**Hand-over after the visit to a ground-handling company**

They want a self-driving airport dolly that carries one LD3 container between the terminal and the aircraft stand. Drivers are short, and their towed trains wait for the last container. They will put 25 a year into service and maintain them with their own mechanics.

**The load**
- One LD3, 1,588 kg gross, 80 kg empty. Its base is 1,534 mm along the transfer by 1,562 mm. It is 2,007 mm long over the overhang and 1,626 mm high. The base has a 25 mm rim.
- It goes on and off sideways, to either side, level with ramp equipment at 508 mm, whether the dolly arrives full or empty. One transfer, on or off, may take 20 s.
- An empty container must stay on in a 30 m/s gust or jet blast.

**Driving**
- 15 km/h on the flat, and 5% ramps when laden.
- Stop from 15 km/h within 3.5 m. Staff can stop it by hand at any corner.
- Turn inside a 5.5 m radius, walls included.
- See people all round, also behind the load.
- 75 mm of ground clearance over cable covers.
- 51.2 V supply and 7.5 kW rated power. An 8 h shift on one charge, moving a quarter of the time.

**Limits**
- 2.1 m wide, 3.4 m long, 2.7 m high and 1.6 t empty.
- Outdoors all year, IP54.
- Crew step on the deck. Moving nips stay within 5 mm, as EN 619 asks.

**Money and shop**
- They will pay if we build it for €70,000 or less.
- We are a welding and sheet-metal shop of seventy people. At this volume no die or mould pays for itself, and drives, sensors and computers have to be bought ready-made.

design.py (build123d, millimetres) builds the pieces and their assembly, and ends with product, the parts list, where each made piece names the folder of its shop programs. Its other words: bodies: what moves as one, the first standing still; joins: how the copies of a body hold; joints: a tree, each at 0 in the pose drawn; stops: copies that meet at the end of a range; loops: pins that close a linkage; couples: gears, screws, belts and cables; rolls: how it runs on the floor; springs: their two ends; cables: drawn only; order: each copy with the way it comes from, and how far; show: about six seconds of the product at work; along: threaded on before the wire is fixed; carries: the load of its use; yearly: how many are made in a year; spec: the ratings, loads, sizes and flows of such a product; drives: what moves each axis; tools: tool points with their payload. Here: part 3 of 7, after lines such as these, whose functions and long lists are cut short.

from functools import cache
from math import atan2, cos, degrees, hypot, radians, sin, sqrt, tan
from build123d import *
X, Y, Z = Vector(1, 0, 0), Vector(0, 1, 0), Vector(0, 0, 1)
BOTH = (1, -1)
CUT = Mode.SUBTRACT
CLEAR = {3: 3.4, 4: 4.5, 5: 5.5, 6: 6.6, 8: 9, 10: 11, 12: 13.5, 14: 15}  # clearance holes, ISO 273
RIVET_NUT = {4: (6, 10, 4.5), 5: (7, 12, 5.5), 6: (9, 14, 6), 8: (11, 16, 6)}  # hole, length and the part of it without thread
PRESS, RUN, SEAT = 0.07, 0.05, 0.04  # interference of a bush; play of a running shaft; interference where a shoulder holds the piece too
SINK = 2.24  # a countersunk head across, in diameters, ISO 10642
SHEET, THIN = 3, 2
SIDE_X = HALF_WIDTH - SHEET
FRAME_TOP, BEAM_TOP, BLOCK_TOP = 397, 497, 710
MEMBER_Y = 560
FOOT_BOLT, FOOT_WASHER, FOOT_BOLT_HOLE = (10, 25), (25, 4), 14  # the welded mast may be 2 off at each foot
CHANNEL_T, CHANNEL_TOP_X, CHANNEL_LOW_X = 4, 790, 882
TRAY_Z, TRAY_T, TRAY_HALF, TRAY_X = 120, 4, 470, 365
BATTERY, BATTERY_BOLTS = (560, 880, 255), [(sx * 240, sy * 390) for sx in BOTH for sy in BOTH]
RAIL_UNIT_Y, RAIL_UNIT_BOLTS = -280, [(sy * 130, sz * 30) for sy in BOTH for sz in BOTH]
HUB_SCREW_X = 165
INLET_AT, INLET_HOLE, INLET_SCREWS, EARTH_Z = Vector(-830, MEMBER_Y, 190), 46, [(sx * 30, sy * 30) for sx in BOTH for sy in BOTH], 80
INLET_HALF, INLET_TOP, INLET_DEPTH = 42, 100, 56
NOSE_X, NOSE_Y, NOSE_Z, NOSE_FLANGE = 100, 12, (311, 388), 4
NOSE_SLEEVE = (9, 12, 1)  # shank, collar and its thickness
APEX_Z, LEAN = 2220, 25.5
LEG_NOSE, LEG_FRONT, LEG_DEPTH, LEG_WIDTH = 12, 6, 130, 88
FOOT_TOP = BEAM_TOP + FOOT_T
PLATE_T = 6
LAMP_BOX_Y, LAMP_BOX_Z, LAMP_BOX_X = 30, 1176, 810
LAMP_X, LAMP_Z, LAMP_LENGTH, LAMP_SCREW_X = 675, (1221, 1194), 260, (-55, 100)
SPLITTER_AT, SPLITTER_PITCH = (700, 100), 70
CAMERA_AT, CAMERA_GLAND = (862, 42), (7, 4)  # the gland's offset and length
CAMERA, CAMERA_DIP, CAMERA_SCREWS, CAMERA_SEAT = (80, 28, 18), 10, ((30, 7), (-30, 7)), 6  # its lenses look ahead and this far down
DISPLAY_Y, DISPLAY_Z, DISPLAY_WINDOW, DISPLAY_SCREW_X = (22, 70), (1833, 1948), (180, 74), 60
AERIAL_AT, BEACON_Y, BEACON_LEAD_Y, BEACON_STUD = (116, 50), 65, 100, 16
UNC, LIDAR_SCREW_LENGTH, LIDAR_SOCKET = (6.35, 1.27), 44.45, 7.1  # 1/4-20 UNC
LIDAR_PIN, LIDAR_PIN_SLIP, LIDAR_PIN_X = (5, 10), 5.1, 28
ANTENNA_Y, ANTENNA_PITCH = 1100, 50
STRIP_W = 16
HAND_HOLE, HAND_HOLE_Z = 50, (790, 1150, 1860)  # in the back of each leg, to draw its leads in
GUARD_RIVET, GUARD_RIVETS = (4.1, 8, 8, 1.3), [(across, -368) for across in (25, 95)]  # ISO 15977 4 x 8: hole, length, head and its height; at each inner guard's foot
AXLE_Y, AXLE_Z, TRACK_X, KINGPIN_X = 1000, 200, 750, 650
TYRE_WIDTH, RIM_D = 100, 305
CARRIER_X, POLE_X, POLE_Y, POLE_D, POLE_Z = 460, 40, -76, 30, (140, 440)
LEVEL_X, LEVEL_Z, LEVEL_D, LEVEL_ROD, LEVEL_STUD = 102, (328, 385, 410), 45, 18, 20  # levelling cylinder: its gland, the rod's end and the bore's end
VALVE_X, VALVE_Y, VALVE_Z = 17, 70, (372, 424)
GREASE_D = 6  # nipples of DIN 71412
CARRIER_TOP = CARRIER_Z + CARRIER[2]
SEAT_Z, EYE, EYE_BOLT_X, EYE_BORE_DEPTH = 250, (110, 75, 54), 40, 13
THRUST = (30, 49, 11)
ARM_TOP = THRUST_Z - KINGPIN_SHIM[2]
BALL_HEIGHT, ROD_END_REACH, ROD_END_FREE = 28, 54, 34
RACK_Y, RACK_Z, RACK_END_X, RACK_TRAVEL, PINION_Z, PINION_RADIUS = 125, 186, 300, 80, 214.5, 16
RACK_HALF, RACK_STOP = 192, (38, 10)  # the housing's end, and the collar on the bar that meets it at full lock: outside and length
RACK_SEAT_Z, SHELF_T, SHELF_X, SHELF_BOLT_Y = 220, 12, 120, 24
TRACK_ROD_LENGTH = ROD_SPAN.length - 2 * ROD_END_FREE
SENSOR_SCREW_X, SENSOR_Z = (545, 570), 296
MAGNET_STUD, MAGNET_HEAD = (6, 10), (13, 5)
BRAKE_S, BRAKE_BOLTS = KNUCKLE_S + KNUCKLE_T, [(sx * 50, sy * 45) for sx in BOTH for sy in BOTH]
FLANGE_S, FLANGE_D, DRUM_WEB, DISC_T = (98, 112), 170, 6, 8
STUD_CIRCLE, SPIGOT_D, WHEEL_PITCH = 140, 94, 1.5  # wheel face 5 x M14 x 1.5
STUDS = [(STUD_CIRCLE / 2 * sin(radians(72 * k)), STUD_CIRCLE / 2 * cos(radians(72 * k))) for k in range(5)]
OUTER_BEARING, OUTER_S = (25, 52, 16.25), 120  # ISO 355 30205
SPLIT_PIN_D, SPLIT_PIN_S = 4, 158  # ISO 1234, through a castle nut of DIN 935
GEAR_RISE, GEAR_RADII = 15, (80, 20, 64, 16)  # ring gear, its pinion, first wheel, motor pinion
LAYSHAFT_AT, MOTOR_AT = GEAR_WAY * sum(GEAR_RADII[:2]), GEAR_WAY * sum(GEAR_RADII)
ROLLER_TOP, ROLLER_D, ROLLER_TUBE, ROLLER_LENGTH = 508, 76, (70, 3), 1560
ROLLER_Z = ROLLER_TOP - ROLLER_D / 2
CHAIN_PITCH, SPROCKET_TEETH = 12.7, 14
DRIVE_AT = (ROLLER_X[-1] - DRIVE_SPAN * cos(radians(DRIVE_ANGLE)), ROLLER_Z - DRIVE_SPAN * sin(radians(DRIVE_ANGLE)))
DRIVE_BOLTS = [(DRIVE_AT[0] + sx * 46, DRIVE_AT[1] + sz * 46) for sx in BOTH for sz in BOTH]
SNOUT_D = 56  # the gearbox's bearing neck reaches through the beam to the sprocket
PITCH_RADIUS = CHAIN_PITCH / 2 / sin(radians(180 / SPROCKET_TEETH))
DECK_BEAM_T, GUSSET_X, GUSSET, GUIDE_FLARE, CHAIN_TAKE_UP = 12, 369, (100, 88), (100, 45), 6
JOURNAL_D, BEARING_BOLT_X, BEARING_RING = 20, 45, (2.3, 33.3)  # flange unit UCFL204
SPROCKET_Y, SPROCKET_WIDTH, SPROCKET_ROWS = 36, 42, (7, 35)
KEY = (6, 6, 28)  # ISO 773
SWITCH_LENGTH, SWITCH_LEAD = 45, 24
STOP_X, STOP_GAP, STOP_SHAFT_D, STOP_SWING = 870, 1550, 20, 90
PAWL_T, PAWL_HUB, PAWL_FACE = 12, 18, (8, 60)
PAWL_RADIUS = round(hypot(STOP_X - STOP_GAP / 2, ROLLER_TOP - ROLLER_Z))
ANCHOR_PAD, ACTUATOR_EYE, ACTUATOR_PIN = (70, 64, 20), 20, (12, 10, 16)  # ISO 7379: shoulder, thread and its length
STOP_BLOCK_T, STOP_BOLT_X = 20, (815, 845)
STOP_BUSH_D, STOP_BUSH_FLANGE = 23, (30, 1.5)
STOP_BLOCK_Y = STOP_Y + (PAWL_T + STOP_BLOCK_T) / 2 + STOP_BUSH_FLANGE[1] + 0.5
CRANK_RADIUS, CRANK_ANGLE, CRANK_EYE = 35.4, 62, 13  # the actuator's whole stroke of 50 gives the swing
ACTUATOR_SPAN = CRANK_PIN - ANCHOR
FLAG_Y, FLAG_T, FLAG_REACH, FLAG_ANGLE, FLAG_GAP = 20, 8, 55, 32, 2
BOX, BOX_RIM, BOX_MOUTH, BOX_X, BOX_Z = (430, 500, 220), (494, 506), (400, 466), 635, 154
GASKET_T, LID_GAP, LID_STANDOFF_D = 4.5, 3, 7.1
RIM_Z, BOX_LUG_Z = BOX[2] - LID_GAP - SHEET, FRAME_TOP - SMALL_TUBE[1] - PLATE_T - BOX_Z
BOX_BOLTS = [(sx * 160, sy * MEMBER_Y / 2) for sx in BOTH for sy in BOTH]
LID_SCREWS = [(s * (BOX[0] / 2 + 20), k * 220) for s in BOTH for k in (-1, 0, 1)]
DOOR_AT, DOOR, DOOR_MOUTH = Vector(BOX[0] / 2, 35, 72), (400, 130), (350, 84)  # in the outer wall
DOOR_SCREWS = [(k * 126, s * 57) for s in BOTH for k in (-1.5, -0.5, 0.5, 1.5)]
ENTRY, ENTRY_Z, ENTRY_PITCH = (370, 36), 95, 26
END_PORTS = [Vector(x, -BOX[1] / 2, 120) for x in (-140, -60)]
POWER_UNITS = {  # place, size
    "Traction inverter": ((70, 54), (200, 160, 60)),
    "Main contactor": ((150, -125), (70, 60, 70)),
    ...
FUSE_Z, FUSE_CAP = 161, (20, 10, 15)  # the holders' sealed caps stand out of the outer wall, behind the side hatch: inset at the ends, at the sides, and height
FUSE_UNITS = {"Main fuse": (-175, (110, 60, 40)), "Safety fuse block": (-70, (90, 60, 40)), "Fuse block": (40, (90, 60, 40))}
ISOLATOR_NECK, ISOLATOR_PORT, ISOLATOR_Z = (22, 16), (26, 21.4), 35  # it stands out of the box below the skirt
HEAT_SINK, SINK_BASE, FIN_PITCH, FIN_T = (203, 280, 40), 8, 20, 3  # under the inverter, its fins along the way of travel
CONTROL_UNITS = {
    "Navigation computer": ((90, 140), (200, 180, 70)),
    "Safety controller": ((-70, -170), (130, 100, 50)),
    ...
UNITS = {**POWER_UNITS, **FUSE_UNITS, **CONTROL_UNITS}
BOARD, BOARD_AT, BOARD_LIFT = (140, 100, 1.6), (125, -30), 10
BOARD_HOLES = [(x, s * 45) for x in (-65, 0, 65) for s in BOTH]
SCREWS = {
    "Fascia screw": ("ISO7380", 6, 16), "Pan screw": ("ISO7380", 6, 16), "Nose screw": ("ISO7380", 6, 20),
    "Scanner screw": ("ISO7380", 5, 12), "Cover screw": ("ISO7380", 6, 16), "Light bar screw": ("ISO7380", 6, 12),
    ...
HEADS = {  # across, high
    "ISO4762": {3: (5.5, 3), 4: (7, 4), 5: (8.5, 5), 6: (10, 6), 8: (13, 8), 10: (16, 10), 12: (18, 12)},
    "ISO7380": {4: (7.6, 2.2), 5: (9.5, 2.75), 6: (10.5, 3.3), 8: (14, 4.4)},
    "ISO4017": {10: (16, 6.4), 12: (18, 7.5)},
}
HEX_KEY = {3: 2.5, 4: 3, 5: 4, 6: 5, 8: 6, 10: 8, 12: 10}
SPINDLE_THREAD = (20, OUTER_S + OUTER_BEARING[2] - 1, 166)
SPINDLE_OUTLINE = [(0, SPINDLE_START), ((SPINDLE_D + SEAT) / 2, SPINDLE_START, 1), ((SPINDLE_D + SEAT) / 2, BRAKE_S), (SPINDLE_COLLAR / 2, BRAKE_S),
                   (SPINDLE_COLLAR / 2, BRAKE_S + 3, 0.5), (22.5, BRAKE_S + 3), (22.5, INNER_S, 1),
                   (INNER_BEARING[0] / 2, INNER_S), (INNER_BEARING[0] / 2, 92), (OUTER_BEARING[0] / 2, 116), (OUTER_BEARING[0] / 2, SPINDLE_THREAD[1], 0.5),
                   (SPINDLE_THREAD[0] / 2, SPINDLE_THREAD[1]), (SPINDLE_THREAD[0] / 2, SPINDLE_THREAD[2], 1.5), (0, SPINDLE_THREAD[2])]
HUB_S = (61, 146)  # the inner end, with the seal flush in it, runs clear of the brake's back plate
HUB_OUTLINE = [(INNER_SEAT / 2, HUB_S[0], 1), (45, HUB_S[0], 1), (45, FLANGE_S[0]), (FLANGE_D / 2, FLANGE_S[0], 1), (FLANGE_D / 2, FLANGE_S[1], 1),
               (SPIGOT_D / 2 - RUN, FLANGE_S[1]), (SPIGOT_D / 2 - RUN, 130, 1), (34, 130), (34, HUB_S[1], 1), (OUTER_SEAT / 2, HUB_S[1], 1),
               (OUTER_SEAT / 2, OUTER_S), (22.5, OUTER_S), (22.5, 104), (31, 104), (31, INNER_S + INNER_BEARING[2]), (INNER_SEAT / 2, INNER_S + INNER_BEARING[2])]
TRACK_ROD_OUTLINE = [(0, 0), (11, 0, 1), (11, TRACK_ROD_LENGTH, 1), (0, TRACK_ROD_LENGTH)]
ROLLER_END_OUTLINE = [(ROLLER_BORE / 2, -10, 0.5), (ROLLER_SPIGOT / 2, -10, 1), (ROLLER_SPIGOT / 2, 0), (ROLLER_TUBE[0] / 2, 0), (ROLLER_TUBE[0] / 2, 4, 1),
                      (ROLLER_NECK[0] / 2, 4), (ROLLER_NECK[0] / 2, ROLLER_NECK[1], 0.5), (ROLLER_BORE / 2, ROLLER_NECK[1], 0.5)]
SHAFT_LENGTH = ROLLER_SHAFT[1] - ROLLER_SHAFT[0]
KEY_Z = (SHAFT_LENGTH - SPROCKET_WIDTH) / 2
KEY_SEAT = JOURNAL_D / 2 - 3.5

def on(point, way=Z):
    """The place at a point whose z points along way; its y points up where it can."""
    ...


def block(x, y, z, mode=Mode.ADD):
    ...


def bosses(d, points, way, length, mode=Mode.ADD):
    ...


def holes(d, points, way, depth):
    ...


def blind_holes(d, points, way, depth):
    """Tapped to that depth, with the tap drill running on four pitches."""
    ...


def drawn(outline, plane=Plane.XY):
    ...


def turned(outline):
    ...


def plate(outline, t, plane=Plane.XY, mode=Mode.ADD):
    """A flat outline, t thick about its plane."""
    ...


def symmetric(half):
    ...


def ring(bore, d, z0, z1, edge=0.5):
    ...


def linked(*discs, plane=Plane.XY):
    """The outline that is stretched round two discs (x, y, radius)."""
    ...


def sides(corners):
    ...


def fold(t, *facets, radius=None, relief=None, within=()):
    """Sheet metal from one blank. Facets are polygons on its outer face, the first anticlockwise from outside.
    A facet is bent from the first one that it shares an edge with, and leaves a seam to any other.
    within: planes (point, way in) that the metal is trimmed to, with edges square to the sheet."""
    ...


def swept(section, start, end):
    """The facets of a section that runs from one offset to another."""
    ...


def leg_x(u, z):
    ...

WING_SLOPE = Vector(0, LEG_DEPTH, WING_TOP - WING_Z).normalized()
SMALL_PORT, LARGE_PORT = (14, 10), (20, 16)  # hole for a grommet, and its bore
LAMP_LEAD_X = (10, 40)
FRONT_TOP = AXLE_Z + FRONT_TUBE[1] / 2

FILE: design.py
def make_spindle():
    with BuildPart() as spindle:
        turned(SPINDLE_OUTLINE)
        holes(SPLIT_PIN_D, [(0, SPINDLE_THREAD[0], SPLIT_PIN_S)], -Y, 2 * SPINDLE_THREAD[0])
    return spindle.part


def make_front_hub():
    with BuildPart() as hub:
        turned(HUB_OUTLINE)
        holes(14, [(*p, FLANGE_S[0]) for p in STUDS], Z, FLANGE_S[1] - FLANGE_S[0])
    return hub.part


def make_track_rod():
    with BuildPart() as rod:
        turned(TRACK_ROD_OUTLINE)
        blind_holes(12, [Vector()], Z, 28)
        blind_holes(12, [Z * TRACK_ROD_LENGTH], -Z, 28)
    return rod.part


def make_sensor_bracket():
    riser, top = SENSOR_SCREW_X[1] + 26, SENSOR_Z + SHEET
    section = [(SENSOR_SCREW_X[0] - 12, 0, FRONT_TOP + SHEET), (riser, 0, FRONT_TOP + SHEET), (riser, 0, top), (KINGPIN_X + 22, 0, top)]
    with BuildPart() as bracket:
        fold(SHEET, *swept(section, -Y * 15, Y * 15))
        holes(CLEAR[6], [(x, 0, FRONT_TOP) for x in SENSOR_SCREW_X], Z, SHEET)
        holes(CLEAR[4], [(KINGPIN_X + s * 13, 0, SENSOR_Z) for s in BOTH], Z, SHEET)
    return bracket.part


# Rollers and stops


def make_roller_tube():
    with BuildPart() as roller:
        Cylinder(ROLLER_TUBE[0] / 2, ROLLER_LENGTH)
        Cylinder(ROLLER_TUBE[0] / 2 - ROLLER_TUBE[1], ROLLER_LENGTH, mode=CUT)
        holes(4, [(0, -ROLLER_TUBE[0] / 2, ROLLER_LENGTH / 2 - 22)], Y, 10)
    return roller.part


def make_roller_end():
    with BuildPart() as end:
        turned(ROLLER_END_OUTLINE)
    return end.part


def keyseat(z):
    with BuildSketch(Plane((0, KEY_SEAT, z), x_dir=Z, z_dir=Y)) as sketch:
        SlotOverall(KEY[2], KEY[0])
    return sketch.sketch


def make_roller_shaft():
    """One bar through the whole roller, so that both journals and the sprocket run true."""
    with BuildPart() as shaft:
        Cylinder(JOURNAL_D / 2, SHAFT_LENGTH)
        extrude(keyseat(KEY_Z), KEY[1], mode=CUT)
    return shaft.part


STOP_SHAFT_HALF = STOP_BLOCK_Y + STOP_BLOCK_T / 2 + 5


def make_stop_shaft():
    with BuildPart() as shaft:
        Cylinder(STOP_SHAFT_D / 2, 2 * STOP_SHAFT_HALF)
    return shaft.part


def polar(r, a):
    return -r * cos(radians(a)), r * sin(radians(a))


def make_stop_pawl():
    """Its face is an arc about the shaft, so the container's push goes into the stop blocks and only its friction to the actuator.
    The lobe under the hub is the crank: at a lever of 26 the actuator gives 65 Nm, against 43 with the deck's rated pull on the face."""
    (low, high), pin = PAWL_FACE, polar(CRANK_RADIUS, -CRANK_ANGLE)
    with BuildPart() as pawl:
        with BuildSketch():
            with BuildLine():
                Line(polar(PAWL_HUB, low - 80), polar(PAWL_RADIUS, low))
                ThreePointArc(*[polar(PAWL_RADIUS, a) for a in (low, (low + high) / 2, high)])
                Line(polar(PAWL_RADIUS, high), polar(PAWL_HUB, high + 80))
                ThreePointArc(*[polar(PAWL_HUB, a) for a in (high + 80, 210, low - 80)])
            make_face()
            add(linked((0, 0, PAWL_HUB), (*pin, CRANK_EYE)))
            Circle(STOP_SHAFT_D / 2 + 0.15, mode=CUT)
            with Locations(pin):
                Circle(ACTUATOR_PIN[1] / 2, mode=CUT)
        extrude(amount=PAWL_T / 2, both=True)
    return pawl.part


def make_stop_flag():
    with BuildPart() as flag:
        extrude(linked((0, 0, PAWL_HUB), (*polar(FLAG_REACH, -FLAG_ANGLE), 7)), FLAG_T / 2, both=True)
        holes(STOP_SHAFT_D + 0.3, [Z * FLAG_T / 2], -Z, FLAG_T)
    return flag.part


def make_stop_block():
    top, web, inner = BEAM_TOP - CHANNEL_T, SIDE_X - CHANNEL_T, STOP_BOLT_X[0] - 13
    with BuildPart() as bearing:
        plate([(inner, top), (inner, 466), (STOP_X - 14, 449), (STOP_X + 12, 449), (STOP_X + 23, 464), (web, 464), (web, top, 9)], STOP_BLOCK_T)
        holes(STOP_BUSH_D, [(STOP_X, ROLLER_Z, STOP_BLOCK_T / 2)], -Z, STOP_BLOCK_T)
        blind_holes(8, [(x, top, 0) for x in STOP_BOLT_X], -Y, 15)
    return bearing.part


# Equipment boxes


def unit_feet(name):
    """Two screws across the corners; four draw the inverter onto its heat sink."""
    x, y = (size / 2 - 10 for size in UNITS[name][1][:2])
    return [(s * x, s * k * y) for s in BOTH for k in (BOTH if name == "Traction inverter" else [1])]


def unit_place(name):
    """In its box."""
    at = UNITS[name][0]
    return on((BOX[0] / 2 - SHEET, at, FUSE_Z), -X) if name in FUSE_UNITS else Pos(*at, SHEET)


def unit_screws(names):
    """On the outside of the box, with z pointing out."""
    return [unit_place(name) * on((*p, -SHEET), -Z) for name in names for p in unit_feet(name)]


def fuse_cap(name):
    return [size - 2 * inset for size, inset in zip(UNITS[name][1][:2], FUSE_CAP)]


BOARD_POSTS = [(BOARD_AT[0] + x, BOARD_AT[1] + y) for x, y in BOARD_HOLES]


ISOLATOR_AT = Vector(BOX[0] / 2, POWER_UNITS["Isolator"][0][1], SHEET + ISOLATOR_Z)


def equipment_box(units, posts=()):
    """The corner seams and their reliefs are welded shut; the beads aren't drawn"""
    x, y, door = BOX[0] / 2, BOX[1] / 2, on(DOOR_AT, X)
    corners = [Vector(x, y), Vector(x, -y), Vector(-x, -y), Vector(-x, y)]
    with BuildPart() as box:
        fold(SHEET, corners, *[[a, b, b + Z * RIM_Z, a + Z * RIM_Z] for a, b in sides(corners)])
        for seat in unit_screws(units):
            holes(CLEAR[5], [seat.position], -seat.z_axis.direction, SHEET)
        block((-x, -x + SHEET), (-ENTRY[0] / 2, ENTRY[0] / 2), (ENTRY_Z - ENTRY[1] / 2, ENTRY_Z + ENTRY[1] / 2), CUT)
        with BuildSketch(Plane(door)):
            RectangleRounded(*DOOR_MOUTH, 8)
        extrude(amount=-SHEET, mode=CUT)
        holes(LID_STANDOFF_D, [(door * Pos(*p)).position for p in DOOR_SCREWS], -X, SHEET)
        if posts:
            holes(4.2, [(*p, 0) for p in posts], Z, SHEET)
        if "Isolator" in units:
            holes(ISOLATOR_PORT[0], [ISOLATOR_AT], -X, SHEET)
            holes(SMALL_PORT[0], END_PORTS, Y, SHEET)
            for name in FUSE_UNITS:
                with Locations(unit_place(name)):
                    Box(*[size + 1 for size in fuse_cap(name)], 2 * SHEET, mode=CUT)
    return box.part


def make_power_box():
    return equipment_box([*POWER_UNITS, *FUSE_UNITS])


def make_control_box():
    return equipment_box(CONTROL_UNITS, BOARD_POSTS)


def make_box_rim():
    with BuildPart() as rim:
        with BuildSketch():
            RectangleRounded(*BOX_RIM, 10)
            RectangleRounded(*BOX_MOUTH, 8, mode=CUT)
        extrude(amount=SHEET)
        holes(LID_STANDOFF_D, [(*p, 0) for p in LID_SCREWS], Z, SHEET)
    return rim.part


def make_box_lid():
    with BuildPart() as lid:
        with BuildSketch():
            RectangleRounded(*BOX_RIM, 10)
        extrude(amount=SHEET)
        holes(CLEAR[5], [(*p, 0) for p in LID_SCREWS], Z, SHEET)
    return lid.part


def make_box_door():
    with BuildPart() as door:
        with BuildSketch():
            RectangleRounded(*DOOR, 8)
        extrude(amount=SHEET)
        holes(CLEAR[5], [(*p, 0) for p in DOOR_SCREWS], Z, SHEET)
    return door.part


def make_box_lug():
    """From its bolt; the box's end wall lies toward -y."""
    wall = BOX[1] / 2 - BOX_BOLTS[0][1]
    with BuildPart() as lug:
        plate(symmetric([(40, wall), (14, 14, 5)]), PLATE_T)
        holes(CLEAR[6], [Z * PLATE_T / 2], -Z, PLATE_T)
    return lug.part


def make_body_controller():
    with BuildPart() as board:
        Box(*BOARD, align=(Align.CENTER, Align.CENTER, Align.MIN))
        holes(3.2, [(*p, 0) for p in BOARD_HOLES], Z, BOARD[2])
    return board.part


# Standard parts


def hexagon(across, z0, z1, mode=Mode.ADD):
    with BuildSketch(Plane.XY.offset(z0)) as sketch:
        RegularPolygon(across / 2, 6, major_radius=False)
    extrude(sketch.sketch, z1 - z0, mode=mode)


@cache
def make_screw(standard, d, length):
    with BuildPart() as part:
        turned([(0, -length), (d / 2, -length, min(0.6, 0.12 * d)), (d / 2, 0), (0, 0)])
        if standard == "ISO10642":
            turned([(0, 0), (SINK * d / 2, 0), (0, -SINK * d / 2)])
            hexagon(0.6 * d, -0.44 * d, 0, CUT)
            return part.part
        if standard == "ISO4026":
            hexagon(d / 2, -d / 2, 0, CUT)
            return part.part
        across, high = HEADS[standard][d]
        if standard == "ISO4017":
            hexagon(across, 0, high)
        elif standard == "ISO4762":
            turned([(0, 0), (across / 2, 0), (across / 2, high, 0.09 * d), (0, high)])
            hexagon(HEX_KEY[d], 0.45 * high, high, CUT)
        else:
            turned([(0, 0), (across / 2, 0), (across / 2, 0.15 * high), (0.45 * across, 0.4 * high), (0.2 * across, high), (0, high)])
            hexagon(0.6 * d, 0.4 * high, high, CUT)
    return part.part


def screw(name):
    return make_screw(*SCREWS[name])


def make_nut(d, across, high, collar=0):
    with BuildPart() as nut:
        hexagon(across, 0, high)
        if collar:
            turned([(0, high), (0.47 * across, high), (0.4 * across, high + collar), (0, high + collar)])
        holes(d, [Vector()], Z, high + collar)
    return nut.part


def make_ring(bore, d, high):
    with BuildPart() as part:
        bosses(d, [Vector()], Z, high)
        holes(bore, [Vector()], Z, high)
    return part.part


def make_race(bearing, outer):
    """The inner or the outer ring of a rolling bearing (bore, outside, width)."""
    bore, d, width = bearing
    middle = (bore + d) / 2
    return make_ring(middle + 0.1, d, width) if outer else make_ring(bore, middle - 0.1, width)


def make_rivet_nut(d):
    """Drawn without the bulge that setting raises behind the wall"""
    hole, length, plain = RIVET_NUT[d]
    with BuildPart() as nut:
        turned([(d / 2 + 0.3, 0), (hole / 2, 0), (hole / 2, -length, 0.4), (d / 2, -length), (d / 2, -plain), (d / 2 + 0.3, -plain)])
    return nut.part


def make_guard_rivet():
    """Drawn without the bulge that setting raises behind the wall"""
    hole, length, head, height = GUARD_RIVET
    with BuildPart() as rivet:
        turned([(1.1, height), (head / 2, height, 0.8), (head / 2, 0), (hole / 2, 0), (hole / 2, -length, 0.3), (1.1, -length)])
    return rivet.part


def make_lidar_screw():
    with BuildPart() as part:
        turned([(0, -LIDAR_SCREW_LENGTH), (UNC[0] / 2, -LIDAR_SCREW_LENGTH, 0.6), (UNC[0] / 2, 0), (4.75, 0), (4.75, UNC[0], 0.5), (0, UNC[0])])
        hexagon(4.76, 3, UNC[0], CUT)
    return part.part


def make_dowel(d, length):
    with BuildPart() as dowel:
        turned([(0, 0), (d / 2, 0, d / 10), (d / 2, length, d / 10), (0, length)])
    return dowel.part


def make_foot_bolt():
    (d, length), (washer, t) = FOOT_BOLT, FOOT_WASHER
    with BuildPart() as bolt:
        with Locations(Z * t):
            add(make_screw("ISO4762", d, length))
        bosses(washer, [Vector()], Z, t)
    return bolt.part


def make_grease_nipple():
    with BuildPart() as nipple:
        turned([(0, -5.5), (GREASE_D / 2, -5.5, 0.6), (GREASE_D / 2, 0), (2, 0), (2, 5.5), (3.25, 7), (3.25, 8), (1.8, 10), (0, 10)])
        hexagon(7, 0, 3)
    return nipple.part


def make_thrust_race():
    """Its shroud and lip seal reach over the other race."""
    bore, d, high = THRUST
    with BuildPart() as race:
        turned([(bore / 2, 0), (d / 2, 0, 0.5), (d / 2, high - 0.3), (d / 2 - 0.9, high - 0.3), (d / 2 - 0.9, high / 2), (bore / 2, high / 2)])
    return race.part


CASTLE_S = OUTER_S + OUTER_BEARING[2] + 3


def make_castle_nut():
    with BuildPart() as nut:
        hexagon(30, 0, 16)
        bosses(28, [Vector()], Z, 22)
        holes(SPINDLE_THREAD[0], [Vector()], Z, 22)
        with Locations(Z * 19), PolarLocations(0, 3, angular_range=180):
            Box(4.5, 30, 6, mode=CUT)
    return nut.part


def make_split_pin():
    """Along y, with its legs bent apart."""
    with BuildPart() as pin:
        bosses(SPLIT_PIN_D - 0.3, [Y * 16], -Y, 32)
        bosses(7, [(0, 17.6, -1.5)], Z, 3)
        holes(3.4, [(0, 17.6, -1.5)], Z, 3)
        block((-8, 8), (-16, -14.2), (-1.5, 1.5))
    return pin.part


def make_magnet_holder():
    (d, length), (across, high) = MAGNET_STUD, MAGNET_HEAD
    with BuildPart() as holder:
        turned([(0, -length), (d / 2, -length, 0.6), (d / 2, 0), (0, 0)])
        hexagon(across, 0, high)
    return holder.part


def make_grommet(hole, bore, sheet):
    """Pushed into a sheet from the side that z points to."""
    with BuildPart() as grommet:
        turned([(bore / 2, 1.5), (hole / 2 + 2, 1.5, 0.5), (hole / 2 + 2, 0), (hole / 2 + 0.2, 0), (hole / 2 + 0.2, -sheet - 1, 0.6), (bore / 2, -sheet - 1)])
    return grommet.part


def make_leg_plug():
    r = HAND_HOLE / 2
    with BuildPart() as plug:
        turned([(0, 1.5), (r + 3, 1.5, 0.5), (r + 3, 0), (r + 0.2, 0), (r + 0.2, -SHEET - 1, 0.6), (r - 3, -SHEET - 1), (r - 3, 0), (0, 0)])
    return plug.part


def make_nose_sleeve():
    """Takes the screw's pull, so that the nylon doesn't creep."""
    shank, collar, t = NOSE_SLEEVE
    with BuildPart() as sleeve:
        turned([(CLEAR[6] / 2, t), (collar / 2, t), (collar / 2, 0), (shank / 2, 0), (shank / 2, -NOSE_FLANGE, 0.3), (CLEAR[6] / 2, -NOSE_FLANGE)])
    return sleeve.part


WHEEL_BOLT = DISC_T + DRUM_WEB + FLANGE_S[1] - FLANGE_S[0]


def make_wheel_bolt():
    with BuildPart() as bolt:
        turned([(0, -WHEEL_BOLT), (7, -WHEEL_BOLT, 1), (7, 0), (13, 0), (13, 3, 1), (0, 3)])
        hexagon(19, 3, 15)
    return bolt.part


def make_shoulder_screw():
    (d, thread, length), shoulder = ACTUATOR_PIN, ACTUATOR_EYE + 0.3
    with BuildPart() as pin:
        turned([(0, -shoulder - length), (thread / 2, -shoulder - length, 0.6), (thread / 2, -shoulder), (d / 2, -shoulder), (d / 2, 0), (9, 0), (9, 9, 0.6), (0, 9)])
        hexagon(6, 4, 9, CUT)
    return pin.part


def make_key():
    with BuildPart() as key:
        extrude(keyseat(0), KEY[1])
    return key.part


# Wheels, brakes and drives. Teeth, balls and seals inside bought units are left out

DISC_S = FLANGE_S[1] + DRUM_WEB
TYRE_S = (TRACK_X - KINGPIN_X - TYRE_WIDTH / 2, TRACK_X - KINGPIN_X + TYRE_WIDTH / 2)


def make_rim():
    r, inner = RIM_D / 2, RIM_D / 2 - 8
    with BuildPart() as rim:
        turned([(SPIGOT_D / 2, DISC_S, 1), (inner, DISC_S), (inner, TYRE_S[0]), (r, TYRE_S[0]), (r, TYRE_S[1]), (inner, TYRE_S[1]), (inner, DISC_S + DISC_T), (SPIGOT_D / 2, DISC_S + DISC_T)])
        holes(CLEAR[14], [(*p, DISC_S) for p in STUDS], Z, DISC_T)
        holes(34, [(1.65 * -x, 1.65 * -y, DISC_S) for x, y in STUDS], Z, DISC_T)
    return rim.part


def make_tyre():
    with BuildPart() as tyre:
        ring(RIM_D, 2 * AXLE_Z, *TYRE_S, edge=12)
        for s in (TYRE_S[0] + 30, TYRE_S[1] - 36):
            revolve(drawn([(AXLE_Z - 5, s), (AXLE_Z + 1, s), (AXLE_Z + 1, s + 6), (AXLE_Z - 5, s + 6)], Plane.XZ), Axis.Z, mode=CUT)
    return tyre.part


def make_brake_drum():
    with BuildPart() as drum:
        turned([(SPIGOT_D / 2, FLANGE_S[1], 1), (101.6, FLANGE_S[1]), (101.6, BRAKE_S + 5), (110, BRAKE_S + 5), (110, DISC_S, 5), (SPIGOT_D / 2, DISC_S)])
        holes(CLEAR[14], [(*p, FLANGE_S[1]) for p in STUDS], Z, DRUM_WEB)
    return drum.part


BRAKE_PORT = (0, 84, BRAKE_S - 12)


def make_drum_brake(riveted):
    with BuildPart() as brake:
        ring(176, 202, BRAKE_S + 3, FLANGE_S[0] + 6)
        block((-24, 24), (-110, 110), (BRAKE_S + 3, FLANGE_S[1]), CUT)
        ring(76, 224, BRAKE_S, BRAKE_S + 3)
        bosses(28, [(-32, 78, BRAKE_S + 16)], X, 64)
        block((-26, 26), (-98, -72), (BRAKE_S + 3, BRAKE_S + 22))
        bosses(16, [BRAKE_PORT], Z, 12)
        if riveted:
            bosses(14, [(*p, BRAKE_S) for p in BRAKE_BOLTS], Z, 8)
        else:
            holes(CLEAR[8], [(*p, BRAKE_S) for p in BRAKE_BOLTS], Z, 3)
    return brake.part


def make_hub_cap():
    r, wall = (OUTER_BEARING[1] + 0.4) / 2, 2
    with BuildPart() as cap:
        turned([(r - wall, HUB_S[1] - 7), (r, HUB_S[1] - 7, 0.3), (r, HUB_S[1]), (r + 3, HUB_S[1]), (r + 3, HUB_S[1] + wall), (r, HUB_S[1] + wall), (r, 172, 3), (0, 172),
                (0, 172 - wall), (r - wall, 172 - wall, 2.5)])
    return cap.part


GEAR_CASE_X, MOTOR_X = (-170, -50), (-50, 200, 250, 280)
RING_X, WHEEL_X = (-150, -120), (-100, -76)
EYE_BOLTS = [(s * CARRIER_X + k * EYE_BOLT_X, 0) for s in BOTH for k in BOTH]


def along_x(d, centre, span, mode=Mode.ADD):
    bosses(d, [Vector(centre) + X * span[0]], X, span[1] - span[0], mode)


def make_transaxle_case():
    """About the middle of the axle."""
    end, middle = KINGPIN_X + BRAKE_S, sum(GEAR_CASE_X) / 2
    hull = lambda wall: linked((0, 0, GEAR_RADII[0] + 3 + wall), (MOTOR_AT.Y, MOTOR_AT.Z, GEAR_RADII[2] + 4 + wall), plane=Plane.YZ.offset(middle))
    with BuildPart() as case:
        along_x(70, Vector(), (-end, end))
        extrude(hull(7), (GEAR_CASE_X[1] - GEAR_CASE_X[0]) / 2, both=True)
        for s in BOTH:
            block((s * (end - 16), s * end), (-65, 65), (-60, 60))
            block((s * CARRIER_X - EYE[0] / 2, s * CARRIER_X + EYE[0] / 2), (-EYE[1] / 2, EYE[1] / 2), (0, SEAT_Z - AXLE_Z))
        extrude(hull(0), (GEAR_CASE_X[1] - GEAR_CASE_X[0]) / 2 - 10, both=True, mode=CUT)
        along_x(36.2, Vector(), (-end, end), CUT)
        along_x(24.2, LAYSHAFT_AT, (GEAR_CASE_X[0] + 3, GEAR_CASE_X[1] - 3), CUT)
        along_x(24.2, MOTOR_AT, (GEAR_CASE_X[1] - 10, GEAR_CASE_X[1]), CUT)
        holes(12, [(*p, SEAT_Z - AXLE_Z) for p in EYE_BOLTS], -Z, 20)
    return case.part

def half_shaft(inner_end):
    turned([(0, inner_end), (18, inner_end), (18, BRAKE_S + 1), (30, BRAKE_S + 1), (30, FLANGE_S[0]), (FLANGE_D / 2, FLANGE_S[0], 1), (FLANGE_D / 2, FLANGE_S[1], 1),
            (SPIGOT_D / 2 - RUN, FLANGE_S[1]), (SPIGOT_D / 2 - RUN, 130, 1), (0, 130)])
    holes(14, [(*p, FLANGE_S[0]) for p in STUDS], Z, FLANGE_S[1] - FLANGE_S[0])


def make_long_half_shaft():
    with BuildPart() as shaft:
        half_shaft(RING_X[1] - 19.5 - KINGPIN_X)
    return shaft.part


def make_short_half_shaft():
    """With the differential in its ring gear"""
    with BuildPart() as shaft:
        half_shaft(-RING_X[1] - KINGPIN_X)
        bosses(2 * GEAR_RADII[0] - 0.5, [Z * (-RING_X[1] - KINGPIN_X)], Z, RING_X[1] - RING_X[0])
        holes(36.2, [Z * (-RING_X[1] - KINGPIN_X)], Z, 20)
    return shaft.part


def make_layshaft():
    with BuildPart() as shaft:
        along_x(24, Vector(), (GEAR_CASE_X[0] + 3.3, GEAR_CASE_X[1] - 3.3))
        along_x(2 * GEAR_RADII[1] - 0.5, Vector(), RING_X)
        along_x(2 * GEAR_RADII[2] - 0.5, Vector(), WHEEL_X)
    return shaft.part


TERMINAL_X, TERMINAL_Y = (20, 60, 100), 130


def make_traction_stator():
    with BuildPart() as stator:
        along_x(184, Vector(), MOTOR_X[:2])
        for x in range(MOTOR_X[0] + 20, MOTOR_X[1] - 10, 20):
            along_x(200, Vector(), (x, x + 6))
        block((TERMINAL_X[0] - 22, TERMINAL_X[2] + 22), (60, TERMINAL_Y - 8), (-25, 25))
        bosses(20, [(x, TERMINAL_Y, 0) for x in TERMINAL_X], -Y, 8)
        along_x(111, Vector(), (MOTOR_X[0] + 25, MOTOR_X[1] - 25), CUT)
        along_x(24.2, Vector(), MOTOR_X[:2], CUT)
    return stator.part


def make_traction_rotor():
    with BuildPart() as rotor:
        along_x(24, Vector(), (WHEEL_X[0], MOTOR_X[3] - 8))
        along_x(2 * GEAR_RADII[3] - 0.5, Vector(), WHEEL_X)
        along_x(110, Vector(), (MOTOR_X[0] + 25.5, MOTOR_X[1] - 25.5))
    return rotor.part


def make_motor_brake():
    with BuildPart() as brake:
        along_x(160, Vector(), MOTOR_X[1:3])
        along_x(24.2, Vector(), MOTOR_X[1:3], CUT)
        block((MOTOR_X[1] + 20, MOTOR_X[1] + 30), (-8, 8), (70, 105))
    return brake.part


def make_motor_encoder():
    with BuildPart() as encoder:
        along_x(64, Vector(), MOTOR_X[2:])
        along_x(24.2, Vector(), (MOTOR_X[2], MOTOR_X[3] - 7), CUT)
    return encoder.part


SERVO_Y = (40, 140, 255, 278)  # gearbox, motor, encoder and end, from the rack
RACK_BOLTS = [(s * SHELF_X, k * SHELF_BOLT_Y) for s in BOTH for k in BOTH]
PINION_UP = PINION_Z - RACK_Z


def along_y(d, span, z=0, mode=Mode.ADD):
    bosses(d, [(0, span[0], z)], Y, span[1] - span[0], mode)


def make_rack_housing():
    neck = RACK_HALF - 32
    with BuildPart() as housing:
        along_x(48, Vector(), (-neck, neck))
        for s in BOTH:
            block((s * SHELF_X - 20, s * SHELF_X + 20), (-36, 36), (0, RACK_SEAT_Z - RACK_Z))
            for k in range(4):
                along_x(46 - 8 * (k % 2), Vector(), sorted((s * (neck + 8 * k), s * (neck + 8 * (k + 1)))))
        along_y(56, (-32, SERVO_Y[0]), PINION_UP)
        along_x(28.2, Vector(), (-200, 200), CUT)
        along_y(28.2, (-26, SERVO_Y[0]), PINION_UP, CUT)
        holes(10, [(*p, RACK_SEAT_Z - RACK_Z) for p in RACK_BOLTS], -Z, 22)
    return housing.part


BALL_TOP = ARM_TOP + BALL_HEIGHT


def make_rack_bar():
    """Its collars end the stroke before a track rod and its steering arm come into line."""
    low, stop = BALL_TOP - RACK_Z, RACK_HALF + RACK_TRAVEL
    with BuildPart() as bar:
        along_x(28, Vector(), (-RACK_END_X, RACK_END_X))
        bosses(34, [X * s * RACK_END_X + Z * low for s in BOTH], Z, 14 - low)
        for s in BOTH:
            bosses(RACK_STOP[0], [X * s * stop], X * s, RACK_STOP[1])
        holes(12, [X * s * RACK_END_X + Z * low for s in BOTH], Z, 14 - low)
    return bar.part


def make_rack_pinion():
    with BuildPart() as pinion:
        along_y(28, (-25.7, SERVO_Y[0] + 40))
        along_y(14.2, (SERVO_Y[0] + 10, SERVO_Y[0] + 40), mode=CUT)
    return pinion.part


def make_steering_gearbox():
    with BuildPart() as gearbox:
        along_y(90, SERVO_Y[:2])
        along_y(28.2, (SERVO_Y[0], SERVO_Y[0] + 40.5), mode=CUT)
        along_y(14.2, SERVO_Y[:2], mode=CUT)
    return gearbox.part


def make_steering_stator():
    with BuildPart() as stator:
        block((-40, 40), SERVO_Y[1:3], (-40, 40))
        chamfer(stator.edges().filter_by(Axis.Y), 9)
        along_y(45, (SERVO_Y[1] + 15, SERVO_Y[2] - 15), mode=CUT)
        along_y(14.2, SERVO_Y[1:3], mode=CUT)
    return stator.part


def make_steering_rotor():
    with BuildPart() as rotor:
        along_y(14, (SERVO_Y[0] + 10.5, SERVO_Y[2]))
        along_y(44, (SERVO_Y[1] + 15.4, SERVO_Y[2] - 15.4))
    return rotor.part


def make_steering_encoder():
    with BuildPart() as encoder:
        along_y(60, SERVO_Y[2:])
        along_y(20, (SERVO_Y[2], SERVO_Y[2] + 5), mode=CUT)
    return encoder.part


def make_rod_end():
    with BuildPart() as eye:
        Cylinder(17, 14)
        along_x(12, Vector(), (12, ROD_END_REACH))
        Sphere(11.05, mode=CUT)
    return eye.part


def make_rod_end_ball():
    with BuildPart() as ball:
        Sphere(11)
        Cylinder(8.4, BALL_HEIGHT)
        Cylinder(6.1, BALL_HEIGHT, mode=CUT)
    return ball.part


def make_angle_sensor():
    with BuildPart() as sensor:
        block((-19, 19), (-14, 14), (-20, 0))
        chamfer(sensor.edges().filter_by(Axis.Z), 4)
        holes(4, [X * s * 13 for s in BOTH], -Z, 10)
    return sensor.part


def make_levelling_barrel():
    """Its valve lets it float as a damper on the road, and drives and locks it for a transfer."""
    gland, _, floor = LEVEL_Z
    with BuildPart() as barrel:
        bosses(LEVEL_D, [Z * gland], Z, POLE_Z[1] - gland)
        block((-VALVE_X, VALVE_X), (0, VALVE_Y), VALVE_Z)
        holes(LEVEL_ROD + 0.1, [Z * gland], Z, floor - gland)
        holes(12, [Z * POLE_Z[1]], -Z, 24)
    return barrel.part


def make_levelling_rod():
    tip = CARRIER_TOP - LEVEL_STUD
    with BuildPart() as rod:
        turned([(0, tip), (6, tip, 0.8), (6, CARRIER_TOP), (LEVEL_ROD / 2, CARRIER_TOP), (LEVEL_ROD / 2, LEVEL_Z[1], 1), (0, LEVEL_Z[1])])
    return rod.part


def make_bearing_housing():
    with BuildPart() as housing:
        for s in BOTH:
            extrude(linked((0, 0, 29), (s * BEARING_BOLT_X, 0, 11.5)), 11)
        ring(30.2, 60, 0, 25.5, edge=2)
        holes(30.2, [Vector()], Z, 11)
        holes(12, [X * s * BEARING_BOLT_X for s in BOTH], Z, 11)
    return housing.part


RING_GRUB = Vector(0, 15, BEARING_RING[1] - 4)


def make_bearing_ring():
    with BuildPart() as inner:
        ring(JOURNAL_D, 2 * RING_GRUB.Y, *BEARING_RING)
        holes(6, [RING_GRUB], -Y, 8)
    return inner.part


def make_roller_sleeve():
    return make_ring(ROLLER_TUBE[0] + 0.1, ROLLER_D, ROLLER_LENGTH)


SPROCKET_HUB = 22
SEATS = [Vector(PITCH_RADIUS, 0).rotate(Axis.Z, 90 + 360 * k / SPROCKET_TEETH) for k in range(SPROCKET_TEETH)]


def make_sprocket():
    with BuildPart() as sprocket:
        bosses(2 * SPROCKET_HUB, [Vector()], Z, SPROCKET_WIDTH)
        with BuildSketch(*[Plane.XY.offset(z) for z in SPROCKET_ROWS]):
            flanks = []
            for a, b in sides(SEATS):
                middle, along = (a + b) / 2, (b - a).normalized()
                flanks += [middle + along * x + middle.normalized() * y for x, y in ((-2.2, -0.5), (-1, 3.4), (1, 3.4), (2.2, -0.5))]
            Polygon(*flanks, align=None)
            with Locations(*SEATS):
                Circle(4.35, mode=CUT)
        extrude(amount=3.6, both=True)
        holes(JOURNAL_D, [Vector()], Z, SPROCKET_WIDTH)
        block((-KEY[0] / 2, KEY[0] / 2), (0, KEY_SEAT + KEY[1] + 0.3), (0, SPROCKET_WIDTH), CUT)
        holes(6, [(0, SPROCKET_HUB, SPROCKET_WIDTH / 2)], -Y, 10)
    return sprocket.part


def make_chain(span):
    """Between sprockets at the origin and at span along x."""
    pins = [p + X * span * (p.X > 0) for p in SEATS if abs(p.X) > 1]
    pins += [(k * CHAIN_PITCH, s * PITCH_RADIUS) for s in BOTH for k in range(round(span / CHAIN_PITCH) + 1)]
    with BuildPart() as chain:
        with BuildSketch(Plane.XY.offset(3.9), Plane.XY.offset(-5.5)):
            with Locations((span / 2, 0)):
                SlotCenterToCenter(span, 2 * PITCH_RADIUS + 11.8)
                SlotCenterToCenter(span, 2 * PITCH_RADIUS - 11.8, mode=CUT)
        extrude(amount=1.6)
        bosses(8.5, [Vector(p) - Z * 3.9 for p in pins], Z, 7.8)
    return chain.part


DECK_BOX, DECK_MOTOR_DROP = (110, 100), -22


def make_deck_gearbox():
    """From the middle of its mounting face; the output points along z."""
    half = DECK_BOX[0] / 2
    with BuildPart() as gearbox:
        block((-half, half), (-half - 12, half), (-DECK_BOX[1], 0))
        fillet(gearbox.edges().filter_by(Axis.Z), 10)
        ring(JOURNAL_D + 0.1, SNOUT_D, 0, DECK_BEAM_T + SPROCKET_Y - 2, edge=1)
        holes(JOURNAL_D + 0.1, [Vector()], -Z, 70)
        holes(60.4, [Z * -20], -Z, 30)
        holes(8, [(x - DRIVE_AT[0], z - DRIVE_AT[1], 0) for x, z in DRIVE_BOLTS], -Z, 18)
    return gearbox.part


def make_deck_motor():
    centre, start = (0, DECK_MOTOR_DROP, -DECK_BOX[1] / 2), -DECK_BOX[0] / 2
    with BuildPart() as motor:
        along_x(88, centre, (start - 160, start))
        along_x(76, centre, (start - 205, start - 160))
    return motor.part


def make_deck_output():
    end = DECK_BEAM_T + SPROCKET_Y + SPROCKET_WIDTH
    with BuildPart() as shaft:
        turned([(0, -69), (JOURNAL_D / 2, -69), (JOURNAL_D / 2, -49.8), (30, -49.8), (30, -20.2), (JOURNAL_D / 2, -20.2), (JOURNAL_D / 2, end + 2, 1), (0, end + 2)])
        extrude(keyseat(end - SPROCKET_WIDTH / 2), KEY[1], mode=CUT)
    return shaft.part


ACTUATOR_PLUG = (73, 0, 72)


def make_actuator_case():
    with BuildPart() as case:
        Cylinder(CRANK_EYE, ACTUATOR_EYE)
        block((0, 47), (-11, 11), (-ACTUATOR_EYE / 2, ACTUATOR_EYE / 2))
        block((46, 100), (-26, 26), (-22, ACTUATOR_PLUG[2]))
        along_x(40, Vector(), (100, 235))
        along_x(44, Z * 46, (100, 180))
        along_x(16.1, Vector(), (118, 235), CUT)
        Cylinder(ACTUATOR_PIN[0] / 2 + RUN, ACTUATOR_EYE, mode=CUT)
    return case.part


def make_actuator_rod():
    eye = (ACTUATOR_SPAN.length, 0, -ACTUATOR_EYE / 2)
    with BuildPart() as rod:
        along_x(16, Vector(), (120, ACTUATOR_SPAN.length - 8))
        bosses(2 * CRANK_EYE, [eye], Z, ACTUATOR_EYE)
        holes(ACTUATOR_PIN[0] + 2 * RUN, [eye], Z, ACTUATOR_EYE)
    return rod.part


def make_stop_bush():
    """Its flange lies between the block and the pawl, so it can't creep out."""
    bore, outside, (flange, lip) = (STOP_SHAFT_D + 0.1) / 2, (STOP_BUSH_D + PRESS) / 2, STOP_BUSH_FLANGE
    with BuildPart() as bush:
        turned([(bore, -lip), (flange / 2, -lip), (flange / 2, 0), (outside, 0), (outside, STOP_BLOCK_T, 0.5), (bore, STOP_BLOCK_T)])
    return bush.part


def make_barrel_switch():
    with BuildPart() as switch:
        turned([(0, 0), (6, 0, 0.5), (6, SWITCH_LENGTH), (0, SWITCH_LENGTH)])
    return switch.part


# Electrics that the covers hide

BATTERY_Z, POST_Z = TRAY_Z + TRAY_T, BOX_Z + ENTRY_Z
ENTRY_Y = {k / 2: (k / 2 - 5.5) * ENTRY_PITCH for k in range(25)}  # thin leads share a grommet
GLAND_Y = {k: MEMBER_Y / 2 + y for k, y in ENTRY_Y.items()}
POLE_SOCKET_Y, POLE_SOCKET_Z = (201, 307), 205
POSTS = [(s, y, POLE_SOCKET_Z) for s in BOTH for y in POLE_SOCKET_Y] + [(-1, -GLAND_Y[5], POST_Z)]  # touch-proof keyed sockets: traction, charging and the management bus


def make_battery():
    with BuildPart() as battery:
        Box(*BATTERY, align=(Align.CENTER, Align.CENTER, Align.MIN))
        fillet(battery.edges().filter_by(Axis.Z), 15)
        for s, y, z in POSTS:
            bosses(30, [(s * BATTERY[0] / 2, y, z - BATTERY_Z)], X * s, 12)
        for y in (-300, -100, 100, 300):
            block((-240, 240), (y - 70, y + 70), (BATTERY[2] - 3, BATTERY[2]), CUT)
        holes(10, [(*p, 0) for p in BATTERY_BOLTS], Z, 20)
    return battery.part


def rail_unit_base():
    block((-145, 145), (-45, 45), (0, 6))
    holes(CLEAR[8], [(*p, 0) for p in RAIL_UNIT_BOLTS], Z, 6)


def make_brake_actuator():
    with BuildPart() as unit:
        rail_unit_base()
        block((-30, 30), (-42, 42), (6, 90))
        along_x(76, Z * 48, (30, 115))
        along_x(44, Z * 48, (-115, -30))
        block((-100, -45), (20, 55), (25, 70))
        block((62, 88), (-44, -30), (36, 60))  # socket
        with Locations(Z * 122):
            Sphere(38)  # accumulator
    return unit.part


PACK_X, PACK_Y, PACK_Z = (-145, -45), (-66, 100), (-116, -PLATE_T)  # the valve block
PACK_BOLTS = [(x, 0) for x, y in BOX_BOLTS if y > 0]


def make_levelling_pack():
    """From the middle of its flange, which hangs under an outrigger."""
    with BuildPart() as pack:
        block((-180, 180), (-20, 20), (-PLATE_T, 0))
        block(PACK_X, PACK_Y, PACK_Z)
        along_x(80, (0, 58, sum(PACK_Z) / 2), (PACK_X[1], 110))  # motor
        along_x(80, (0, -24, sum(PACK_Z) / 2), (PACK_X[1], 135))  # tank
        holes(CLEAR[6], [(*p, 0) for p in PACK_BOLTS], -Z, PLATE_T)
    return pack.part


def make_charger():
    with BuildPart() as unit:
        rail_unit_base()
        block((-115, 115), (-55, 50), (6, 130))
        for y in range(-45, 45, 16):
            block((-115, 115), (y, y + 8), (110, 130), CUT)
    return unit.part


INLET_FLANGE, INLET_BACK = PLATE_T / 2 + 5, -28


def make_charge_inlet():
    with BuildPart() as inlet:
        block((-37.5, 37.5), (-37.5, 37.5), (PLATE_T / 2, INLET_FLANGE))
        turned([(0, INLET_BACK), (INLET_HOLE / 2 - 1, INLET_BACK, 2), (INLET_HOLE / 2 - 1, PLATE_T / 2), (26, PLATE_T / 2), (26, 38), (31, 38), (31, 52, 3), (0, 52)])
        holes(CLEAR[5], [(*p, INLET_FLANGE) for p in INLET_SCREWS], -Z, 5)
    return inlet.part


INLET_LEAD = 10


def make_inlet_box():
    """Shuts in the inlet's terminals and the earth screw; the lead leaves through its gland."""
    face, back = -PLATE_T / 2, -PLATE_T / 2 - INLET_DEPTH
    with BuildPart() as box:
        for wall, mode in ((0, Mode.ADD), (3, CUT)):
            block((wall - INLET_HALF, INLET_HALF - wall), (wall - INLET_HALF, INLET_TOP - wall), (back + wall, face), mode)
        chamfer(box.edges().filter_by(Axis.Z), 3)
        bosses(14, [(*p, face) for p in INLET_SCREWS], -Z, INLET_DEPTH)
        hexagon(24, back - 22, back)
        holes(INLET_LEAD, [Z * (back + 3)], -Z, 25)
        holes(5, [(*p, face) for p in INLET_SCREWS], -Z, 12)
    return box.part


def make_earth_lug():
    with BuildPart() as lug:
        extrude(linked((0, 0, 6), (0, -14, 3)), 2)
        bosses(6, [(0, -12, 3.5)], -Y, 12)
        holes(6.4, [Vector()], Z, 2)
    return lug.part


def make_unit(name):
    """A boxed unit that is screwed on from outside its box; those that give off heat have fins."""
    size = UNITS[name][1]
    with BuildPart() as unit:
        Box(*size, align=(Align.CENTER, Align.CENTER, Align.MIN))
        chamfer(unit.edges().filter_by(Axis.Z), 3)
        if name in ("Navigation computer", "Converter"):
            for y in range(10 - size[1] // 2, size[1] // 2 - 12, 14):
                block((-size[0] / 2, size[0] / 2), (y, y + 7), (size[2] - 10, size[2]), CUT)
        if name == "Isolator":
            bosses(ISOLATOR_NECK[0], [(size[0] / 2, 0, ISOLATOR_Z)], X, ISOLATOR_NECK[1])
        if name in FUSE_UNITS:
            Box(*fuse_cap(name), FUSE_CAP[2], align=(Align.CENTER, Align.CENTER, Align.MAX))
        holes(5, [(*p, 0) for p in unit_feet(name)], Z, 10)
    return unit.part


def make_heat_sink():
    """Bedded in thermal paste, as the inverter is on the other side of the floor."""
    with BuildPart() as sink:
        Box(*HEAT_SINK[:2], SINK_BASE, align=(Align.CENTER, Align.CENTER, Align.MAX))
        with GridLocations(FIN_PITCH, 0, HEAT_SINK[0] // FIN_PITCH + 1, 1):
            Box(FIN_T, *HEAT_SINK[1:], align=(Align.CENTER, Align.CENTER, Align.MAX))
        holes(CLEAR[5], [(*p, 0) for p in unit_feet("Traction inverter")], -Z, SINK_BASE)
    return sink.part


def make_isolator_handle():
    with BuildPart() as handle:
        ring(ISOLATOR_NECK[0], 36, -8, 0)
        bosses(36, [Vector()], Z, 5)
        with BuildSketch():
            SlotOverall(64, 12)
        extrude(amount=22)
    return handle.part


def make_gasket(mouth, width):
    """Standoffs let the lid or door squeeze it by a third."""
    with BuildPart() as gasket:
        with BuildSketch():
            RectangleRounded(*[size + 2 + 2 * width for size in mouth], 9 + width)
            RectangleRounded(*[size + 2 for size in mouth], 9, mode=CUT)
        extrude(amount=GASKET_T)
    return gasket.part


POWER_LEADS = dict(enumerate((8, 10, 6, 10, 14, 14, 14, 14, 14, 6, 6, 8, 6)))  # diameter by grommet
CONTROL_LEADS = {0: 8, 1: 10, 2: 6, 3: 5, 3.5: 5, 4: 6, 5: 6, 6: 6, 6.5: 5, 7: 5, 8: 10, 10: 10, 11: 8}


def make_cable_entry(leads):
    with BuildPart() as entry:
        block((-ENTRY[0] / 2 - 8, ENTRY[0] / 2 + 8), (-ENTRY[1] / 2 - 8, ENTRY[1] / 2 + 8), (0, 5))
        block((-ENTRY[0] / 2 + 0.3, ENTRY[0] / 2 - 0.3), (-ENTRY[1] / 2 + 0.3, ENTRY[1] / 2 - 0.3), (-SHEET, 0))
        for k, d in leads.items():
            holes(d, [(-ENTRY_Y[k], 0, 5)], -Z, 5 + SHEET)
    return entry.part


HUB, HUB_PITCH, HUB_ROW, HUB_SOCKET = (300, 80, 44), 22, 20, (14, 12)  # keyed M12 sockets


def make_signal_hub():
    x, y, z = (size / 2 for size in HUB)
    with BuildPart() as hub:
        block((-HUB_SCREW_X - 12, HUB_SCREW_X + 12), (-20, 20), (0, 5))
        Box(*HUB, align=(Align.CENTER, Align.CENTER, Align.MIN))
        holes(CLEAR[6], [X * s * HUB_SCREW_X for s in BOTH], Z, 5)
        top = [(k * HUB_PITCH, y, z) for k in range(-6, 7)]
        face = [(s * k * HUB_PITCH, row * HUB_ROW, 2 * z) for row, ks in ((1, (1, 2, 3, 5, 6)), (-1, (0, 2, 3))) for k in ks for s in BOTH]
        for points, way in ((top, Y), (face, Z), ([(0, -y, z)], -Y), *[([(s * x, k * HUB_ROW, z) for k in BOTH], X * s) for s in BOTH]):
            bosses(HUB_SOCKET[0], points, way, HUB_SOCKET[1])
    return hub.part


SPLITTER, SOCKET_LENGTH, SOCKET_Y, SOCKET_Z = (90, 30, 30), 12, 8, LAMP_Z[1] - LAMP_BOX_Z - THIN


def make_splitter():
    with BuildPart() as splitter:
        Box(*SPLITTER, align=(Align.CENTER, Align.CENTER, Align.MIN))
        for s in BOTH:
            bosses(11, [(s * SPLITTER[0] / 2, k * SOCKET_Y, SOCKET_Z) for k in BOTH], X * s, SOCKET_LENGTH)
        bosses(11, [(LAMP_X + x - SPLITTER_AT[0], -SPLITTER[1] / 2, SOCKET_Z) for x in LAMP_LEAD_X], -Y, SOCKET_LENGTH)
        holes(4, [X * s * SPLITTER_PITCH / 2 for s in BOTH], Z, 10)
    return splitter.part


# Sensors and lamps


def make_lidar():
    with BuildPart() as lidar:
        turned([(0, 0), (51.5, 0, 1), (51.5, 14), (49, 14), (49, 59), (51.5, 59), (51.5, 72, 5), (0, 72)])
        holes(UNC[0], [Vector()], Z, LIDAR_SOCKET)
        holes(LIDAR_PIN_SLIP, [X * s * LIDAR_PIN_X for s in BOTH], Z, LIDAR_PIN[1] / 2 + 1)
    return lidar.part


def make_lidar_window():
    return make_ring(98, 103, 45)


def make_antenna():
    with BuildPart() as antenna:
        with BuildSketch():
            SlotCenterToCenter(ANTENNA_PITCH, 26, rotation=90)
        extrude(amount=4)
        turned([(0, 0), (11, 0), (11, 68), (30, 76), (68, 84), (70, 90), (62, 98), (30, 108), (0, 110)])
        holes(CLEAR[5], [Y * s * ANTENNA_PITCH / 2 for s in BOTH], Z, 4)
    return antenna.part


def make_beacon():
    with BuildPart() as beacon:
        turned([(0, -BEACON_STUD), (5, -BEACON_STUD), (5, 0), (54, 0), (54, 14), (51, 16), (47, 58), (0, 58)])
        fillet(beacon.edges().sort_by(Axis.Z)[-1], 14)
    return beacon.part


def make_display():
    front = DISPLAY_Y[0]
    with BuildPart() as display:
        block((-98, 98), (front + THIN, DISPLAY_Y[1]), (THIN, 98))
        chamfer(display.edges().filter_by(Axis.X).group_by(Axis.Z)[0], 3)
        holes(4, [(s * DISPLAY_SCREW_X, AERIAL_AT[1], THIN) for s in BOTH], Z, 11)
    return display.part


def make_aerial():
    with BuildPart() as aerial:
        turned([(0, -172), (9, -172, 4), (9, -132), (8, -130), (8, -12), (10, -10), (10, 0), (4, 0), (4, 14), (0, 14)])
    return aerial.part


LAMP_GLAND = 6


def make_wing_lamp(lead_x):
    with BuildPart() as lamp:
        with BuildSketch():
            RectangleRounded(LAMP_LENGTH, 25, 9)
        extrude(amount=22)
        fillet(lamp.edges().group_by(Axis.Z)[-1], 6)
        holes(4, [X * x for x in LAMP_SCREW_X], Z, 11)
        bosses(7, [X * lead_x], -Z, LAMP_GLAND)
    return lamp.part


def make_corner_camera():
    """A wedge on the wing's slope, with the lenses in its front."""
    length, depth, high = CAMERA
    lean = degrees(atan2(WING_SLOPE.Z, WING_SLOPE.Y)) - CAMERA_DIP
    foot, brow = Vector(0, -depth / 2, 0), Vector(0, high * tan(radians(lean)) - depth / 2, high)
    with BuildPart() as camera:
        plate([(foot.Y, 0), (depth / 2, 0), (depth / 2, high - 8), (brow.Y, high)], length, Plane.YZ)
        fillet(camera.edges().filter_by(lambda edge: edge.center().Z > 1 and abs(edge.tangent_at(0).X) < 0.1), 4)
        holes(12, [(foot + brow) / 2 + X * s * 24 for s in BOTH], Y.rotate(Axis.X, -lean), 1)
        holes(CLEAR[4], [(*p, 0) for p in CAMERA_SCREWS], Z, high)
        holes(8, [(*p, CAMERA_SEAT) for p in CAMERA_SCREWS], Z, high)
        bosses(9, [Y * CAMERA_GLAND[0]], -Z, CAMERA_GLAND[1])
    return camera.part


STRIP_HALF = leg_x(STRIP_W / 2, FOOT_TOP)


def make_leg_strip():
    half = STRIP_W / 2
    tip = lambda u: (0, APEX_Z + u / sin(radians(LEAN)))
    with BuildPart() as strip:
        plate([(leg_x(-half, FOOT_TOP), FOOT_TOP), (STRIP_HALF, FOOT_TOP), tip(half), tip(-half)], LEG_FRONT)
    return strip.part
